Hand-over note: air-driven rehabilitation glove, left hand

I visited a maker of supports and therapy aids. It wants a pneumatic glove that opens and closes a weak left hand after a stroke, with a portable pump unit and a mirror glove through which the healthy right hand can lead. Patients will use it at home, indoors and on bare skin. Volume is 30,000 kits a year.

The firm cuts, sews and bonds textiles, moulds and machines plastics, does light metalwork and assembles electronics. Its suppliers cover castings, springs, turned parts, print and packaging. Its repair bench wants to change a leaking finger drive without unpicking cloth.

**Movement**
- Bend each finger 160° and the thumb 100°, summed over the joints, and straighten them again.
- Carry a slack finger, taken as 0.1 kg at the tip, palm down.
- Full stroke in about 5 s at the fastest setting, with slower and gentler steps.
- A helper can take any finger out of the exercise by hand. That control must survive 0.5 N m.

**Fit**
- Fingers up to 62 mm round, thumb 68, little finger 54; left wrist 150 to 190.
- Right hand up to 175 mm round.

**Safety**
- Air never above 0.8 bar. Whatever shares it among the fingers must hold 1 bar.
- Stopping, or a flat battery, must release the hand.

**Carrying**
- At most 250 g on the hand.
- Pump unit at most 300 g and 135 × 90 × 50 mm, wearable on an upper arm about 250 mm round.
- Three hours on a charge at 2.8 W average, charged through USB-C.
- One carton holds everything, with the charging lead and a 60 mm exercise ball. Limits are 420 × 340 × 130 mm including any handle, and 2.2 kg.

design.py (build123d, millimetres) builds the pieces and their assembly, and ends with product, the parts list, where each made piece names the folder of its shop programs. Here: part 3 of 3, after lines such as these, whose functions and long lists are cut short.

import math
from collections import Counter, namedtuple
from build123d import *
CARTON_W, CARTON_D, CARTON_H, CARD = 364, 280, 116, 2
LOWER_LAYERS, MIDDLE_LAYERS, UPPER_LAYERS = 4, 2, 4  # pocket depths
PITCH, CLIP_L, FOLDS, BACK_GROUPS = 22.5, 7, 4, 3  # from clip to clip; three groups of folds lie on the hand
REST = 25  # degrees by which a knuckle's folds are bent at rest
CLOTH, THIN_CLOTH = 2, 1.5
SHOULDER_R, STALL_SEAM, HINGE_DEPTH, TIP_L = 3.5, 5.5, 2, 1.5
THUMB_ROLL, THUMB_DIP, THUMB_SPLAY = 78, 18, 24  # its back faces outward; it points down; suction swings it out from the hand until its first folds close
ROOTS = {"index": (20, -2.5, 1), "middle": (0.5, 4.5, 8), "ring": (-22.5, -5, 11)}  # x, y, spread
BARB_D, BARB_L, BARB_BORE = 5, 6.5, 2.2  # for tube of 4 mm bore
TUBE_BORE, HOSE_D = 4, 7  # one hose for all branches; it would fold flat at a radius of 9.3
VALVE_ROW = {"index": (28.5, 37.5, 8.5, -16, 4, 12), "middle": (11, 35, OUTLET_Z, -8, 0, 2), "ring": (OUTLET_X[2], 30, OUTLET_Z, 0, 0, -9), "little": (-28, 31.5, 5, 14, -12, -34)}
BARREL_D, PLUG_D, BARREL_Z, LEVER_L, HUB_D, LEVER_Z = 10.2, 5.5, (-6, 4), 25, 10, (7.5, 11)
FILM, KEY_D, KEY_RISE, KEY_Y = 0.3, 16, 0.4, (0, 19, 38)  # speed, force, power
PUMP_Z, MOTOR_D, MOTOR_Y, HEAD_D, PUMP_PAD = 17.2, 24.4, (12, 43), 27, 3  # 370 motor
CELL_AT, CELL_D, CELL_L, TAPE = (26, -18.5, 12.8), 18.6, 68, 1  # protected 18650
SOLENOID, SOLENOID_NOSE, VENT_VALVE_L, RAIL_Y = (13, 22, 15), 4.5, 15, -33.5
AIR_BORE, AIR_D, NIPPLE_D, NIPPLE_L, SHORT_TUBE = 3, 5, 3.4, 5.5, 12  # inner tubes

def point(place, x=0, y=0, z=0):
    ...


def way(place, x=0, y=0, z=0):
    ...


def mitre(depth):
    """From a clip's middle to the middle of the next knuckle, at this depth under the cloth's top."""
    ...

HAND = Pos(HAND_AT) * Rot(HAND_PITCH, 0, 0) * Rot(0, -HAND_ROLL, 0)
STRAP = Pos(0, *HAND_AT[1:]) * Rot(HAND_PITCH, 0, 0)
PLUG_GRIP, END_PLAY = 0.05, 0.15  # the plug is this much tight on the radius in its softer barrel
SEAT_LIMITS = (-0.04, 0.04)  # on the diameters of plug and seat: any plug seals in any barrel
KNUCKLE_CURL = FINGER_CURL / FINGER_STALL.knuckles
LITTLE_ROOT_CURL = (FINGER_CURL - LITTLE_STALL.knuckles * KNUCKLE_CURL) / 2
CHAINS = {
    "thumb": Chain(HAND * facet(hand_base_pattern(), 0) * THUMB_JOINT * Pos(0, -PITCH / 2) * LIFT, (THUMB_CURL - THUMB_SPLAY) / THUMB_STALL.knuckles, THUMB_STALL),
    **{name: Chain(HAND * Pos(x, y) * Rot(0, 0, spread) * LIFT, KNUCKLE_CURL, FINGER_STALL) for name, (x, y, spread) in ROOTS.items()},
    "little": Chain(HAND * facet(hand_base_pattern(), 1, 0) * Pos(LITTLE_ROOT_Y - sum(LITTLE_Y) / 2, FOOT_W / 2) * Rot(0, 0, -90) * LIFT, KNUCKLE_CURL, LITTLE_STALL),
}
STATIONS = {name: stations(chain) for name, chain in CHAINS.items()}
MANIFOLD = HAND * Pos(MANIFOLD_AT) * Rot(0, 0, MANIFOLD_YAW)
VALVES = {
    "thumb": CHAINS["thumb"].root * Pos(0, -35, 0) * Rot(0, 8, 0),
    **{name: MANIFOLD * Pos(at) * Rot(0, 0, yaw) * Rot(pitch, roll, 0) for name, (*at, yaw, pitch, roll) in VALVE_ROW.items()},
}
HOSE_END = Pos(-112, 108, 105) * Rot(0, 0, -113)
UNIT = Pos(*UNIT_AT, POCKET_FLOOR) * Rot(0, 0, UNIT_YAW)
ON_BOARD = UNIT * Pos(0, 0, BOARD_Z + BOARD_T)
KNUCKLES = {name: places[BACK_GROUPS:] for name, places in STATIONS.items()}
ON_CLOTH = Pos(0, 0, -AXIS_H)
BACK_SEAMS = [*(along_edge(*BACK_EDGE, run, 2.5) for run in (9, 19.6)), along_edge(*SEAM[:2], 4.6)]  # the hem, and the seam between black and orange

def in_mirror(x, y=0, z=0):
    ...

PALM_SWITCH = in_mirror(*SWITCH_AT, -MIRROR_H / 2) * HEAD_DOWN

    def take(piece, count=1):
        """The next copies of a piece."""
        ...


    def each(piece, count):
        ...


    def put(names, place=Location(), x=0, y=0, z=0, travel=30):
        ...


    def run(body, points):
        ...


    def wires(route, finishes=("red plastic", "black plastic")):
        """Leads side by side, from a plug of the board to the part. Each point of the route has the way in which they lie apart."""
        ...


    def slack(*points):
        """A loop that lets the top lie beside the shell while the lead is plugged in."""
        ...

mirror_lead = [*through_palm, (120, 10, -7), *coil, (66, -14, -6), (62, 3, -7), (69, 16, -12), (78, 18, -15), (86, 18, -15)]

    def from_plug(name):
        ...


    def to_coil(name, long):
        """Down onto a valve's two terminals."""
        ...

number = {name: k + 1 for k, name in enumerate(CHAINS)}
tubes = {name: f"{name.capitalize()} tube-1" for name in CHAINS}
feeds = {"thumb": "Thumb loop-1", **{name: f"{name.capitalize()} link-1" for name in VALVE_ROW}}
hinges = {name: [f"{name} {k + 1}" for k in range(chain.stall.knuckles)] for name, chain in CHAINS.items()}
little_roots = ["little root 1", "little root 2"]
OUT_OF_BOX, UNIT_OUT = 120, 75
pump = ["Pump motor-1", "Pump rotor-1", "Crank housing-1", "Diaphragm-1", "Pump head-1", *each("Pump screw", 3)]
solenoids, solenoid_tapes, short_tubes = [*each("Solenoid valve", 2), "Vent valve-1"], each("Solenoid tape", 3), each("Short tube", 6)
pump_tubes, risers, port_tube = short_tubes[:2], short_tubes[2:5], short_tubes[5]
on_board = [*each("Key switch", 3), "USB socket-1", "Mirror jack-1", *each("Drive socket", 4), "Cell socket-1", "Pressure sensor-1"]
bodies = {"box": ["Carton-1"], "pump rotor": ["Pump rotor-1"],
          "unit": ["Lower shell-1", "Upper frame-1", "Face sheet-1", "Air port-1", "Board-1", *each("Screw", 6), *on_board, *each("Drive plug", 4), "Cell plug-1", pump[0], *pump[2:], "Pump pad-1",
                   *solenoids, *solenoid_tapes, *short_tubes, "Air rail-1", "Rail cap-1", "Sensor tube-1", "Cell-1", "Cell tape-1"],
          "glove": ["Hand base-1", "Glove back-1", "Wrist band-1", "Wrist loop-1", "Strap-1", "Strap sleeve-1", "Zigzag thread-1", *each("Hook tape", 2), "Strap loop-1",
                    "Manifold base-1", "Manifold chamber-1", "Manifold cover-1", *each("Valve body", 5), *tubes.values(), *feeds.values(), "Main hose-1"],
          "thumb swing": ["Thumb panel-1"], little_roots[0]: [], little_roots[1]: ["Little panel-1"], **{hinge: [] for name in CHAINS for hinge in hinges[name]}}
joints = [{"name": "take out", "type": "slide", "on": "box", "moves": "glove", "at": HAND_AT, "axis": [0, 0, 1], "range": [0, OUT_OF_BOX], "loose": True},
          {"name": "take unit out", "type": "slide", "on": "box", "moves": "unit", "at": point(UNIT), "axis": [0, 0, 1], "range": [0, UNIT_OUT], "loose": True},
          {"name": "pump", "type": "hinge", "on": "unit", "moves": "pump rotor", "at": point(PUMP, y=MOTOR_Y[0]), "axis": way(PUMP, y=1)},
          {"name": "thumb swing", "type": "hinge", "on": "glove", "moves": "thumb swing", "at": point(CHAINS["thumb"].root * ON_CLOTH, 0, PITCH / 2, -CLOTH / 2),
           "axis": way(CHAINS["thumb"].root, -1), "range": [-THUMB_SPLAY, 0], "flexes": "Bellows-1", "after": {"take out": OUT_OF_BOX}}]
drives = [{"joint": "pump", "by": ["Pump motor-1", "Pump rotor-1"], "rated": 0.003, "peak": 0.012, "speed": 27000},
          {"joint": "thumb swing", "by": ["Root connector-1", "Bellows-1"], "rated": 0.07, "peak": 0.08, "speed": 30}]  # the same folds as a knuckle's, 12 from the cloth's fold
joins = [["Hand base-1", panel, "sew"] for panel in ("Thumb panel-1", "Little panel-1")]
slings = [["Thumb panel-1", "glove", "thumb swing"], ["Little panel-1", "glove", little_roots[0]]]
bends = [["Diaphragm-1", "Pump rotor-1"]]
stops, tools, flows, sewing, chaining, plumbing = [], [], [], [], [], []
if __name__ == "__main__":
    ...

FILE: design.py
    def soft_joint(before, hinge, at, limits, holder, folds):
        """The folds stand 12 to 13 above the hinge. Less their own spring, -60 kPa gives 0.13 N m on a curled finger and 0.09 on a straight one; 65 kPa gives 0.14 at rest and 0.06 at full curl.
        Fully curled, they stay round down to -80 kPa."""
        joints.append({"name": hinge, "type": "hinge", "on": before, "moves": hinge, "at": point(at * ON_CLOTH), "axis": way(at, -1),
                       "range": limits, "flexes": folds, "after": {"take out": OUT_OF_BOX}})
        # rated for opening a straight finger, where the load is greatest; at full curl it asks only 0.025. The speed is that of the empty glove
        drives.append({"joint": hinge, "by": [holder, folds], "rated": 0.09, "peak": 0.1, "speed": 30})

    for name, chain in CHAINS.items():
        k, places, knuckles, count = number[name], STATIONS[name], KNUCKLES[name], chain.stall.knuckles
        kind = "Finger" if name in ROOTS else name.capitalize()
        root, cap, stall, seam = (take(piece)[0] for piece in ("Root connector", "Tip cap", f"{kind} stall", f"{kind} seam"))
        saddles = take("End saddle") + take("Saddle", len(places) - 2) + take("End saddle")
        clips, groups, stitches = take("Root clip") + take("Clip", len(places) - 1), take("Knuckle bellows", count), take("Knuckle stitch", count)
        # At each clip: the length of the chain that ends or passes there, the body, and the cloth under it. The soft back of the hand moves as one
        lengths = [root, *(take("Short bellows", BACK_GROUPS) if name == "little" else take("Bellows") * BACK_GROUPS), *groups]
        links = ["glove", *{"thumb": ["thumb swing"] * BACK_GROUPS, "little": ["glove", *little_roots]}.get(name, ["glove"] * BACK_GROUPS), *hinges[name]]
        panel = "Glove back-1" if name in ROOTS else f"{kind} panel-1"
        cloths = ["Hand base-1"] * (1 if name == "thumb" else 2) + [panel, panel]
        welded = list(dict.fromkeys([*lengths, cap]))
        for i, link in enumerate(links):
            bodies[link] += [copy for copy in (saddles[i], clips[i], lengths[i]) if copy not in bodies[link]]
        joins += [*[[a, b, "sew"] for a, b in zip(saddles, cloths)], *[[a, b, "snap"] for a, b in zip(clips, saddles)], *[[a, b, "weld"] for a, b in zip(welded, welded[1:])],
                  *[[a, b, "clamp"] for a, b in dict.fromkeys([*zip(clips[1:], lengths[1:]), *zip(clips, [*lengths[1:], cap])])]]
        for i in (links.index(hinge) for hinge in little_roots if hinge in links):
            soft_joint(links[i - 1], links[i], places[i - 1] * Pos(0, PITCH / 2, -CLOTH / 2), [0, LITTLE_ROOT_CURL], clips[i - 1], lengths[i])
        for i, stitch in enumerate(stitches, BACK_GROUPS + 1):
            soft_joint(links[i - 1], links[i], places[i - 1] * Pos(0, mitre(HINGE_DEPTH), -HINGE_DEPTH), [-REST, chain.curl - REST], clips[i - 1], lengths[i])
            bodies[links[i]].append(stitch)
            slings.append([stitch, links[i - 1], links[i]])
            joins += [[stitch, other, "sew"] for other in (saddles[i - 1], saddles[i], stall)]
        # the stall bends with all the links that it is sewn to
        first = BACK_GROUPS + math.ceil(chain.stall.mouth)
        bodies[links[first + 1]] += [stall, seam]
        bodies[links[-1]].append(cap)
        slings += [[cloth, links[first], links[-1]] for cloth in (stall, seam)]
        bends += [[stall, other] for other in saddles[first + 2:-1]]
        mouth = [(panel, stall), (panel, seam)] if name == "thumb" else [(panel, stitches[0]), (stitches[0], seam)]
        joins += [[a, b, "sew"] for a, b in (*mouth, (seam, stall), (seam, stitches[-1]), (saddles[first], stall), (saddles[-1], stall))]
        tools.append({"on": saddles[-1], "at": point(knuckles[-1] * ON_CLOTH, 0, 5, -chain.stall.high / 2), "payload_kg": 0.1})  # a slack finger and its drag
        # All saddles are tacked on from above, while the cloth lies open and no bellows is near. The stall's side seams come last.
        upright = lambda parts, travel: [put(parts[:BACK_GROUPS + 1], places[0], z=1, travel=travel), *[put(part, place, z=1, travel=travel) for part, place in zip(parts[BACK_GROUPS + 1:], knuckles[1:])]]
        sewing += [put(stall, knuckles[0], y=1, travel=20), *upright(saddles, 8), {"put": stitches, "in_place": "threaded"}, {"put": [seam], "in_place": "threaded"}]
        # The bellows of a chain and its tip cap are slid onto a mandrel and into each other by their necks, and their laps are RF welded at once. The mandrel leaves by the open root end.
        # The root connector comes last: its hard spigot backs the lap, which is welded between two ring electrodes. After a leak test, the tube is laid into its saddles and clipped down.
        lapping = [{"put": [welded[1]]}, *[put(piece, places[[*lengths, cap].index(piece) - 1], y=1, travel=6) for piece in welded[2:]], put(root, places[0], y=-1, travel=6)]
        chaining += [{"group": f"{name} chain", "steps": lapping}, put(f"@{name} chain", knuckles[count // 2], z=1, travel=50), *upright(clips, 20)]

        valve, body, lever = VALVES[name], f"Valve body-{k}", f"Valve lever-{k}"
        bodies[f"{name} valve"] = [lever]
        joints.append({"name": f"{name} valve", "type": "hinge", "on": "glove", "moves": f"{name} valve", "at": point(valve), "axis": way(valve, z=1), "range": [0, 90], "holds_by": [body, lever], "after": {"take out": OUT_OF_BOX}})
        stops += [{"joint": f"{name} valve", "at": at, "between": [lever, body]} for at in (0, 90)]
        # every tube is stretched over its barb
        joins += [[feeds[name], "Manifold chamber-1", "press"], [feeds[name], body, "press"], [tubes[name], body, "press"], [tubes[name], root, "press"]]
        plumbing += [put(feeds[name], MANIFOLD, y=1, travel=12) if name in VALVE_ROW else {"put": [feeds[name]], "in_place": "threaded"},
                     {"group": f"{name} valve", "steps": [{"put": [body]}, put(lever, valve, z=1)]},
                     {"put": [f"@{name} valve"], "path": [way(valve, y=7), way(valve, z=30)]}, {"put": [tubes[name]], "in_place": "threaded"}]
        flows.append({"of": "air", "bar": 0.8, "in": point(HOSE_END, y=1 - BARB_L), "out": point(places[-1], y=1.5), "bore": 2,
                      "open": {f"{name} valve": 0}, "shut": {f"{name} valve": 90, "take out": 0}})
    back_threads = take("Seam thread", len(BACK_SEAMS))
    bodies["glove"] += back_threads
    for k, key in enumerate(("speed key", "force key", "power key")):  # each springs back by its switch's dome
        bodies[key] = [f"Key stem-{k + 1}"]
        joints.append({"name": key, "type": "slide", "on": "unit", "moves": key, "at": point(ON_BOARD, 0, KEY_Y[k], 3), "axis": [0, 0, -1], "range": [0, 0.25], "holds_by": [f"Key switch-{k + 1}", f"Key stem-{k + 1}"]})
    bodies["palm button"] = ["Palm button-1"]
    joints.append({"name": "palm button", "type": "slide", "on": "box", "moves": "palm button", "at": point(PALM_SWITCH, z=3), "axis": way(PALM_SWITCH, z=-1), "range": [0, 0.5],
                   "holds_by": ["Palm switch-1", "Palm button-1"]})

    foam = ["Foam base-1", *each("Lower foam", LOWER_LAYERS), *each("Middle foam", MIDDLE_LAYERS), *each("Upper foam", UPPER_LAYERS)]
    lead = ["USB lead-1", "Lead tie-1", "USB-A plug-1", "USB-A shell-1", "USB-C plug-1", "USB-C shell-1"]
    joins += [
        ["Carton-1", foam[0], "rests"], *[[a, b, "glue"] for a, b in zip(foam, foam[1:])], ["Leaflet-1", foam[0], "rests"], ["Ball-1", f"Middle foam-{MIDDLE_LAYERS}", "rests"],
        *[[name, f"Lower foam-{LOWER_LAYERS}", "rests"] for name in ("Mirror wrap-1", "Mirror thumb-1", "Belt-1")], ["USB lead-1", "Belt-1", "rests"], ["USB-A plug-1", "Belt-1", "rests"],
        ["Hand base-1", "Glove back-1", "sew"], ["Hand base-1", "Wrist band-1", "sew"], ["Hand base-1", "Strap-1", "sew"], *[["Glove back-1", thread, "sew"] for thread in back_threads],
        ["Strap-1", "Strap sleeve-1", "sew"], ["Strap sleeve-1", "Zigzag thread-1", "sew"],  # the sleeve is sewn shut round the strap, and can slide along it
        *[[closure, tape, "sew"] for k, (closure, loop) in enumerate((("Wrist band-1", "Wrist loop-1"), ("Strap-1", "Strap loop-1"), ("Belt-1", "Loop tape-1"), ("Mirror wrap-1", "Wrap loop-1")))
          for tape in (f"Hook tape-{k + 1}", loop)],
        ["Manifold base-1", "Hand base-1", "glue"], ["Manifold base-1", "Manifold chamber-1", "glue"], ["Manifold base-1", "Manifold cover-1", "glue"], ["Main hose-1", "Manifold chamber-1", "press"],
        ["Upper frame-1", "Face sheet-1", "glue"], *[["Board-1", part, "solder"] for part in on_board],
        *[[f"Drive socket-{k}", f"Drive plug-{k}", "press"] for k in (1, 2, 3, 4)], ["Cell socket-1", "Cell plug-1", "press"],  # the plugs hold by their friction locks
        ["Pump motor-1", "Pump pad-1", "glue"], ["Pump pad-1", "Lower shell-1", "glue"], ["Cell-1", "Cell tape-1", "glue"], ["Cell tape-1", "Lower shell-1", "glue"],
        *[[tape, part, "glue"] for valve, tape in zip(solenoids, solenoid_tapes) for part in (valve, "Lower shell-1")],
        *[[tube, part, "press"] for valve, tube in zip(solenoids, pump_tubes) for part in (valve, "Pump head-1")], *[[tube, valve, "press"] for valve, tube in zip(solenoids, risers)],
        *[[tube, "Air rail-1", "press"] for tube in (*risers, port_tube, "Rail cap-1", "Sensor tube-1")], [port_tube, "Air port-1", "press"], ["Sensor tube-1", "Pressure sensor-1", "press"],
        *[["Mirror glove-1", name, "sew"] for name in ("Mirror wrap-1", "Cuff binding-1", "Mirror thumb-1", *each("Mirror finger", 2))], ["Cuff binding-1", "Wrap thread-3", "sew"],
        *[["Mirror wrap-1", name, "sew"] for name in (*each("Wrap binding", 2), *each("Wrap thread", 2))],
        *[[f"Finger binding-{k}", f"{name}-{k}", "sew"] for k in (1, 2) for name in ("Mirror finger", "Hem thread")], ["Mirror glove-1", "Palm switch-1", "glue"], ["Jack plug-1", "Mirror glove-1", "rests"],
    ]

    order = [
        {"put": ["Carton-1"]}, {"put": ["Handle-1"], "in_place": "threaded"},  # each head is turned on edge to pass its slot, and is then captive behind it
        {"group": "insert", "steps": [{"put": foam[:1]}, *[put(layer, z=1) for layer in foam[1:]]]}, put("@insert", z=1, travel=CARTON_H), put("Leaflet-1", z=1, travel=CARTON_H),
        {"group": "glove", "steps": [
            {"put": ["Hand base-1"]}, put("Glove back-1", HAND, z=1), *[put(thread, HAND, z=1) for thread in back_threads],
            put("Thumb panel-1", CHAINS["thumb"].root, z=1), put("Little panel-1", CHAINS["little"].root, y=1), *sewing,
            {"group": "wrist band", "steps": [{"put": ["Wrist band-1"]}, put("Wrist loop-1", HAND, y=-1, travel=40), put("Hook tape-1", HAND, y=-1, travel=40)]}, put("@wrist band", HAND, y=-1, travel=50), *chaining,
            {"group": "manifold", "steps": [{"put": ["Manifold base-1"]}, put("Manifold chamber-1", HAND, z=1)]}, put("@manifold", HAND, z=1), *plumbing,
            {"put": ["Main hose-1"], "in_place": "threaded"}, put("Manifold cover-1", HAND, z=1),
            {"put": ["Strap-1"], "in_place": "wound"}, put("Strap loop-1", STRAP, y=1, travel=35), put("Hook tape-2", STRAP, y=1, travel=35),
            {"put": ["Strap sleeve-1"], "in_place": "wound"}, {"put": ["Zigzag thread-1"], "in_place": "threaded"}]},
        put("@glove", z=1, travel=OUT_OF_BOX),
        {"group": "unit", "steps": [
            {"put": ["Lower shell-1"]}, put([*solenoid_tapes, "Cell tape-1"], z=1, travel=45), put("Cell-1", z=1, travel=45),
            {"group": "air set", "steps": [
                {"put": pump}, put("Pump pad-1", UNIT, y=1, travel=40), put(pump_tubes, UNIT, y=-1), put(solenoids[:2], UNIT, y=-1),
                {"group": "rail", "steps": [{"put": ["Air rail-1"]}, put(risers, z=-1), put("Vent valve-1", z=-1), put("Rail cap-1", UNIT, x=1), put(port_tube, UNIT, y=-1), put("Air port-1", UNIT, y=-1)]},
                put("@rail", z=1), {"put": ["Sensor tube-1"], "in_place": "threaded"}]},
            put("@air set", z=1, travel=45),
            {"group": "top", "steps": [
                {"put": ["Upper frame-1"]},
                {"group": "board", "steps": [{"put": ["Board-1"]}, *[put([f"Key switch-{k}", f"Key stem-{k}"], z=1) for k in (1, 2, 3)], put(on_board[3:-1], z=1), put("Pressure sensor-1", z=-1)]},
                put("@board", z=-1), put(["Screw-5", "Screw-6"], z=-1), put("Face sheet-1", z=1), put([*each("Drive plug", 4), "Cell plug-1"], UNIT, y=-1, travel=8)]},
            put("@top", z=1), put(each("Screw", 4), z=-1, travel=45)]},
        put("@unit", z=1, travel=70),
        {"group": "mirror glove", "steps": [
            {"put": ["Mirror glove-1"]}, put(["Palm switch-1", "Palm button-1"], z=-1), put("Jack plug-1", x=1, travel=60),
            *[step for k in (1, 2) for step in ({"group": f"mirror finger {k}", "steps": [{"put": [f"Mirror finger-{k}"]}, put(f"Finger binding-{k}", x=-1), put(f"Hem thread-{k}", z=1)]},
                                                 put(f"@mirror finger {k}", x=-1))],
            put("Cuff binding-1", x=1), put("Wrap thread-3", z=1), put("Mirror thumb-1", z=-1),
            {"group": "wrap", "steps": [{"put": ["Mirror wrap-1"]}, put(each("Wrap binding", 2), z=1), put(each("Wrap thread", 2), z=1),
                                        put("Wrap loop-1", x=-1, travel=40), put("Hook tape-4", x=-1, travel=40)]}, put("@wrap", x=-1, travel=125)]},
        put("@mirror glove", z=1, travel=80), {"group": "belt", "steps": [{"put": ["Belt-1"]}, put(["Hook tape-3", "Loop tape-1"], z=1, travel=40)]}, put("@belt", z=1, travel=80),
        put(lead, z=1, travel=50), put("Ball-1", z=1, travel=70),
    ]

    def made(folder, material, finish, **more):
        return {"folder": folder, "material": material, "finish": finish, **more}

    def bought(name, material, finish, grams=None, **more):
        return {"bought": name, "material": material, "finish": finish, **({"grams": grams} if grams else {}), **more}

    def tube(name, d, finish="#1c1c1e rubber"):
        return bought(name, "silicone", finish, tube=d)

    def curl(share, names=CHAINS):
        return {"thumb swing": THUMB_SPLAY * (share - 1), **{hinge: share * CHAINS[name].curl - REST for name in names for hinge in hinges[name]},
                **{hinge: max(share * KNUCKLE_CURL - REST, 0) for hinge in little_roots if "little" in names}}

    pinch = curl(0.6, ("thumb", "index"))  # the thumb's tip is about to meet the pad of the index
    ORANGE, BLACK_CLOTH, BLACK, WHITE = "#f57c0a", "#1d1e21 fabric", "#141416 plastic", "white plastic"
    PUMP_UNIT = "three-cup diaphragm air pump on a 370 DC motor, 3.7 V 0.6 A, 3 L/min, +80 / -60 kPa, with relief valve that opens at 70 kPa, and suppressor"
    SWITCH, USB_LEAD = "tact switch 6 x 6 x 9.5", "USB-A to USB-C lead, 0.5 m"
    PALM_UNIT = "push-button switch with guard rim and lead, closes at 2.5 N"
    product = {
        "name": "Pneumatic rehabilitation glove (soft robotic hand trainer)",
        "yearly": 30000,
        "pieces": {
            "Carton": made("carton", "card", "#ecebe4 card"),  # corrugated board
            "Handle": bought("snap-in carton handle", "LDPE", "#d8d8d4 plastic", flexible=True),
            "Foam base": made("foam_base", "foam", "#2b2c2f foam"),
            "Lower foam": made("lower_foam", "foam", "#2b2c2f foam"),
            "Middle foam": made("middle_foam", "foam", "#2b2c2f foam"),
            "Upper foam": made("upper_foam", "foam", "#2b2c2f foam"),
            "Leaflet": made("leaflet", "card", "white card"),
            "Ball": bought("spiked massage ball 60", "PVC", "#ee4412 plastic", 30),
            # the cloth is neoprene faced with jersey
            "Hand base": made("hand_base", "fabric", BLACK_CLOTH),
            "Glove back": made("glove_back", "fabric", f"{ORANGE} fabric"),
            "Thumb panel": made("thumb_panel", "fabric", BLACK_CLOTH),
            "Little panel": made("little_panel", "fabric", BLACK_CLOTH),
            "Wrist band": made("wrist_band", "fabric", BLACK_CLOTH),
            "Strap": made("strap", "fabric", f"{ORANGE} fabric"),
            "Strap sleeve": made("strap_sleeve", "fabric", f"{ORANGE} fabric"),
            "Zigzag thread": bought("polyester sewing thread", "fabric", "#d96400 fabric"),
            "Seam thread": bought("polyester sewing thread", "fabric", "#d96400 fabric"),
            "Wrap thread": bought("polyester sewing thread", "fabric", "#1a1b1e fabric"),
            "Hem thread": bought("polyester sewing thread", "fabric", "#1a1b1e fabric"),
            "Hook tape": bought("hook tape 28, 18 long", "fabric", BLACK_CLOTH),
            "Loop tape": bought("loop tape 28, 70 long", "fabric", BLACK_CLOTH),
            "Wrist loop": bought("loop tape 28, 100 long", "fabric", BLACK_CLOTH),
            "Strap loop": bought("loop tape 28, 130 long", "fabric", BLACK_CLOTH),
            "Wrap loop": bought("loop tape 28, 50 long", "fabric", BLACK_CLOTH),
            **{f"{kind} stall": made(f"{kind.lower()}_stall", "fabric", f"{ORANGE} fabric") for kind in ("Thumb", "Finger", "Little")},
            **{name: bought("polyester sewing thread", "fabric", "#d96400 fabric") for name in ("Thumb seam", "Finger seam", "Little seam")},
            "Knuckle stitch": bought("bonded nylon thread, Tex 70", "fabric", "#d96400 fabric"),
            "Saddle": made("saddle", "acetal (POM)", BLACK),
            "End saddle": made("end_saddle", "acetal (POM)", BLACK),
            "Clip": made("clip", "acetal (POM)", BLACK),
            "Root clip": made("root_clip", "acetal (POM)", BLACK),
            "Root connector": made("root_connector", "TPU", BLACK),
            "Tip cap": made("tip_cap", "TPU", "#101012 rubber"),
            "Bellows": made("bellows", "TPU", "#101012 rubber"),
            "Short bellows": made("short_bellows", "TPU", "#101012 rubber"),
            "Knuckle bellows": made("knuckle_bellows", "TPU", "#101012 rubber"),
            "Manifold base": made("manifold_base", "ABS", BLACK),
            "Manifold chamber": made("manifold_chamber", "ABS", BLACK),
            "Manifold cover": made("manifold_cover", "ABS", "#f78b08 plastic"),
            "Valve body": made("valve_body", "PP", WHITE),
            "Valve lever": made("valve_lever", "acetal (POM)", WHITE),
            **{f"{name.capitalize()} link": tube(f"silicone hose 4 x 7, cut for the {name} valve", HOSE_D) for name in VALVE_ROW},
            "Thumb loop": tube("silicone hose 4 x 7, cut for the thumb valve", HOSE_D),
            **{f"{name.capitalize()} tube": tube(f"silicone hose 4 x 7, cut for the {name}", HOSE_D) for name in CHAINS},
            "Main hose": tube("silicone hose 4 x 7, 710 long", HOSE_D, "#27272a rubber"),
            "Lower shell": made("lower_shell", "ABS", "#202124 plastic"),
            "Upper frame": made("upper_frame", "ABS", "#f7931a plastic"),
            "Face sheet": made("face_sheet", "PC", "#4a4d52 plastic"),
            "Air port": made("air_port", "acetal (POM)", BLACK),
            "Board": made("board", "FR4", "green"),
            "Screw": {"bought": "TAPPING 2.2x9.5"},
            "Key switch": bought(SWITCH, "PA6", BLACK, 0.3),
            "Key stem": bought(SWITCH, "PA6", BLACK, 0.1),
            "USB socket": bought("USB-C receptacle, 6 pins, 3 A", "stainless steel 304", "stainless steel", 0.6),
            "Mirror jack": bought("3.5 mm jack socket", "PA6", BLACK, 0.8),
            "Pressure sensor": bought("pressure sensor XGZP6859D, -100 to 100 kPa", "PA6", BLACK, 0.5),
            "Drive socket": bought("JST PH socket, 2 pins, 2 A", "PA6", WHITE, 0.3),
            "Drive plug": bought("JST PH plug, 2 pins", "PA6", WHITE, 0.15),
            "Cell socket": bought("JST PH socket, 3 pins, 2 A", "PA6", WHITE, 0.4),
            "Cell plug": bought("JST PH plug, 3 pins", "PA6", WHITE, 0.2),
            "Pump motor": bought(PUMP_UNIT, "mild steel S235", "zinc steel", 33),
            "Pump rotor": bought(PUMP_UNIT, "copper", "copper", 17),
            "Crank housing": bought(PUMP_UNIT, "acetal (POM)", WHITE, 6),
            "Diaphragm": bought(PUMP_UNIT, "rubber EPDM", "black rubber", 1),
            "Pump head": bought(PUMP_UNIT, "ABS", "#efe9cf plastic", 6),
            "Pump screw": bought(PUMP_UNIT, "mild steel S235", "blackened steel", 0.5),
            "Pump pad": made("pump_pad", "foam", "#2b2c2f foam"),
            "Solenoid valve": bought("three-way solenoid air valve, 3.7 V 0.15 A, 100 kPa", "mild steel S235", "zinc steel", 15),
            "Vent valve": bought("two-way solenoid air valve, normally open, 3.7 V 0.1 A, 100 kPa", "mild steel S235", "zinc steel", 10),
            "Solenoid tape": made("solenoid_tape", "foam", "#2b2c2f foam"),
            "Short tube": tube("silicone tube 3 x 5, 12 long", AIR_D, "#e8e8e2 rubber"),
            "Sensor tube": tube("silicone tube 3 x 5, 95 long", AIR_D, "#e8e8e2 rubber"),
            "Air rail": made("air_rail", "acetal (POM)", WHITE),
            "Rail cap": bought("silicone end cap for a 3 mm barb", "silicone", "#e8e8e2 rubber"),
            "Cell": bought("lithium-ion battery 18650, 3.7 V 2.4 Ah, with protection and thermistor", "PVC", "#2f6fd0 plastic", 47),
            "Cell tape": made("cell_tape", "foam", "#2b2c2f foam"),
            "Mirror glove": made("mirror_glove", "fabric", "#17181c fabric"),
            "Mirror wrap": made("mirror_wrap", "fabric", "#2c2f31 fabric"),
            "Wrap binding": made("wrap_binding", "fabric", "#2c2f31 fabric"),
            "Cuff binding": made("cuff_binding", "fabric", "#2c2f31 fabric"),
            "Mirror thumb": made("mirror_thumb", "fabric", "#17181c fabric"),
            "Mirror finger": made("mirror_finger", "fabric", "#17181c fabric"),
            "Finger binding": made("finger_binding", "fabric", "#2c2f31 fabric"),
            "Palm switch": bought(PALM_UNIT, "ABS", BLACK, 2.6),
            "Palm button": bought(PALM_UNIT, "ABS", BLACK, 0.4),
            "Jack plug": bought("3.5 mm jack plug", "PVC", BLACK, 2),
            "Belt": made("belt", "fabric", BLACK_CLOTH),
            "USB lead": bought(USB_LEAD, "TPE", WHITE, 8),
            "Lead tie": bought(USB_LEAD, "TPE", WHITE, 0.1),
            "USB-A plug": bought(USB_LEAD, "TPE", WHITE, 2),
            "USB-A shell": bought(USB_LEAD, "stainless steel 304", "stainless steel", 1),
            "USB-C plug": bought(USB_LEAD, "TPE", WHITE, 1.2),
            "USB-C shell": bought(USB_LEAD, "stainless steel 304", "stainless steel", 0.4),
        },
        "bodies": bodies,
        "joins": joins,
        "joints": joints,
        "stops": stops,
        "slings": slings,
        "bends": bends,
        "drives": drives,
        "tools": tools,
        # The steel for seat and plug is cut safe, and finished to these limits after the first shots
        "tolerances": {piece: {"features": [{"at": [(PLUG_D / 2 + grip) * math.sqrt(0.5), (PLUG_D / 2 + grip) * math.sqrt(0.5), 0], "size": list(SEAT_LIMITS)}]} for piece, grip in (("Valve body", 0), ("Valve lever", PLUG_GRIP))},
        # Rails: USB 5 V, 0.3 A, feeds only the charger. The cell's 3.7 V, 1 A running, feeds all else through the three-core lead (plus, minus, thermistor) and a 1.5 A fuse.
        # The drive rail, 3.7 V 0.85 A, hangs on a high-side MOSFET that the power key switches through a flip-flop of its own: the key cuts pump and valves whatever the controller does.
        # Plugs from the left: pump 0.6 A, Q1 with PWM for the speed; fill valve 0.15 A, Q2; suction valve 0.15 A, Q3; vent valve 0.1 A, Q4; cell.
        # Each three-way valve joins its port of the pump to the room, and with power to the air rail: the fill valve alone closes the hand, the suction valve alone opens it.
        # The vent valve is shut only with power, so a stop, a flat cell or a blown fuse opens the glove to the room, from pressure and from vacuum.
        # The sensor reads the air rail over I2C; each stroke ends at the pressure that the force key sets, however many fingers are shut off. The top step ends at 65 kPa, and the pump's relief valve backs it from 70 kPa.
        # At each reversal the vent valve first brings the glove to room pressure.
        # Speed key, force key and the mirror jack go to inputs of the controller.
        # Five lamps show the force step, and for two seconds after the speed key the speed step. The beeper counts each new step, and tells of mirror mode and of a low cell.
        # The unit always starts at the lowest force.
        "cables": [
            *wires([*from_plug("pump"), ((-20.5, -22, 32), (1.6, 0, 0)), ((-18.5, -18, 26), (1.3, 0, 0)), ((-17, 4, 24), (1.3, 0, 0)), ((-17, 22, 24), (0, 0, 1.3)), ((-18, 36, 20), (0, 0, 1.3)),
                    ((-13, 43.5, 18), (0, 0, 3)), ((-5, 47, PUMP_Z), (0, 0, 13)), ((0, MOTOR_Y[1] + 2.6, PUMP_Z), (0, 0, 16))]),
            *wires([*from_plug("fill valve"), ((-12, -23, 33), (1.6, 0, 0)), ((-15, -26, 26), (1.3, 0, 0)), ((-20, -25, 14), (1.3, 0, 0)), *slack((-26, -28, 8), (-30, -35, 12), (-25, -40, 21), (-15, -42, 27)),
                    ((-9, -45.5, 27.5), (2, 0, 0)), *to_coil("fill valve", SOLENOID[1])]),
            *wires([*from_plug("suction valve"), ((-1, -23, 34), (1.6, 0, 0)), ((-3, -26, 28), (1.3, 0, 0)), *slack((-8, -26, 22), (-10, -21.5, 18), (-5, -19.5, 17), (-0.5, -24, 19.5), (0, -33.5, 23), (0.5, -41, 26)),
                    ((5, -45.5, 27.5), (2, 0, 0)), *to_coil("suction valve", SOLENOID[1])]),
            *wires([*from_plug("vent valve"), ((9, -23, 34), (1.6, 0, 0)), ((9, -26.5, 28), (1.3, 0, 0)), *slack((6, -25.5, 21), (7, -20.5, 17.5), (12.5, -20.5, 17), (14.4, -26, 20), (14.4, -33.5, 24), (15, -40, 27)),
                    ((19.5, -42, 27.5), (2, 0, 0)), *to_coil("vent valve", VENT_VALVE_L)]),
            *wires([*from_plug("cell"), ((20, -23, 32), (1.4, 0, 0)), ((18, -19, 27), (1.3, 0, 0)), *slack((17.5, -8, 26.5), (17.5, 8, 26.5), (21.5, 13, 26.5), (25.5, 8, 26), (25.5, -8, 26)),
                    ((26, -20, 25.5), (1.3, 0, 0)), ((26, -24.5, 20.5), (1.4, 0, 0)), ((26, -21.8, 15.5), (2, 0, 0)), ((26, CELL_AT[1], 15), (2, 0, 0))], ("red plastic", "black plastic", "white plastic")),
            *[{"d": 1.1, "finish": "black rubber", "through": run("box", [point(in_mirror(*at), z=core) for at in mirror_lead])} for core in (-0.6, 0.6)],
        ],
        "order": order,
        "show": [
            {"move": {"take out": OUT_OF_BOX, "take unit out": UNIT_OUT}, "seconds": 1},
            {"move": {"power key": 0.25}, "seconds": 0.2},
            {"move": {**curl(0), "pump": 720, "power key": 0}, "seconds": 1},
            {"move": {**curl(0.85), **pinch, "pump": 1440}, "seconds": 1.4},
            {"move": {**curl(0), "pump": 2160}, "seconds": 1},
            {"move": {"middle valve": 90, "little valve": 90}, "seconds": 0.4},
            {"move": {"ring valve": 90}, "seconds": 0.4},
            {"move": {**pinch, **{hinge: 0 for name in ("middle", "ring", "little") for hinge in hinges[name]}, "pump": 2880}, "seconds": 1.2},  # the fingers that are shut off fall back to rest
        ],
        # The mass is an estimate: glove 170 g, unit 250, accessories 100, carton and foam 1200
        "spec": {"grams": 1700, "volts": 3.7, "watts": 2.8, "run_hours": 3, "flows": flows,
                 "loads": [{"in": "Manifold chamber-1", "bar": 1}, {"joint": "ring valve", "newton_metres": 0.5}]},  # the five valves are alike
    }
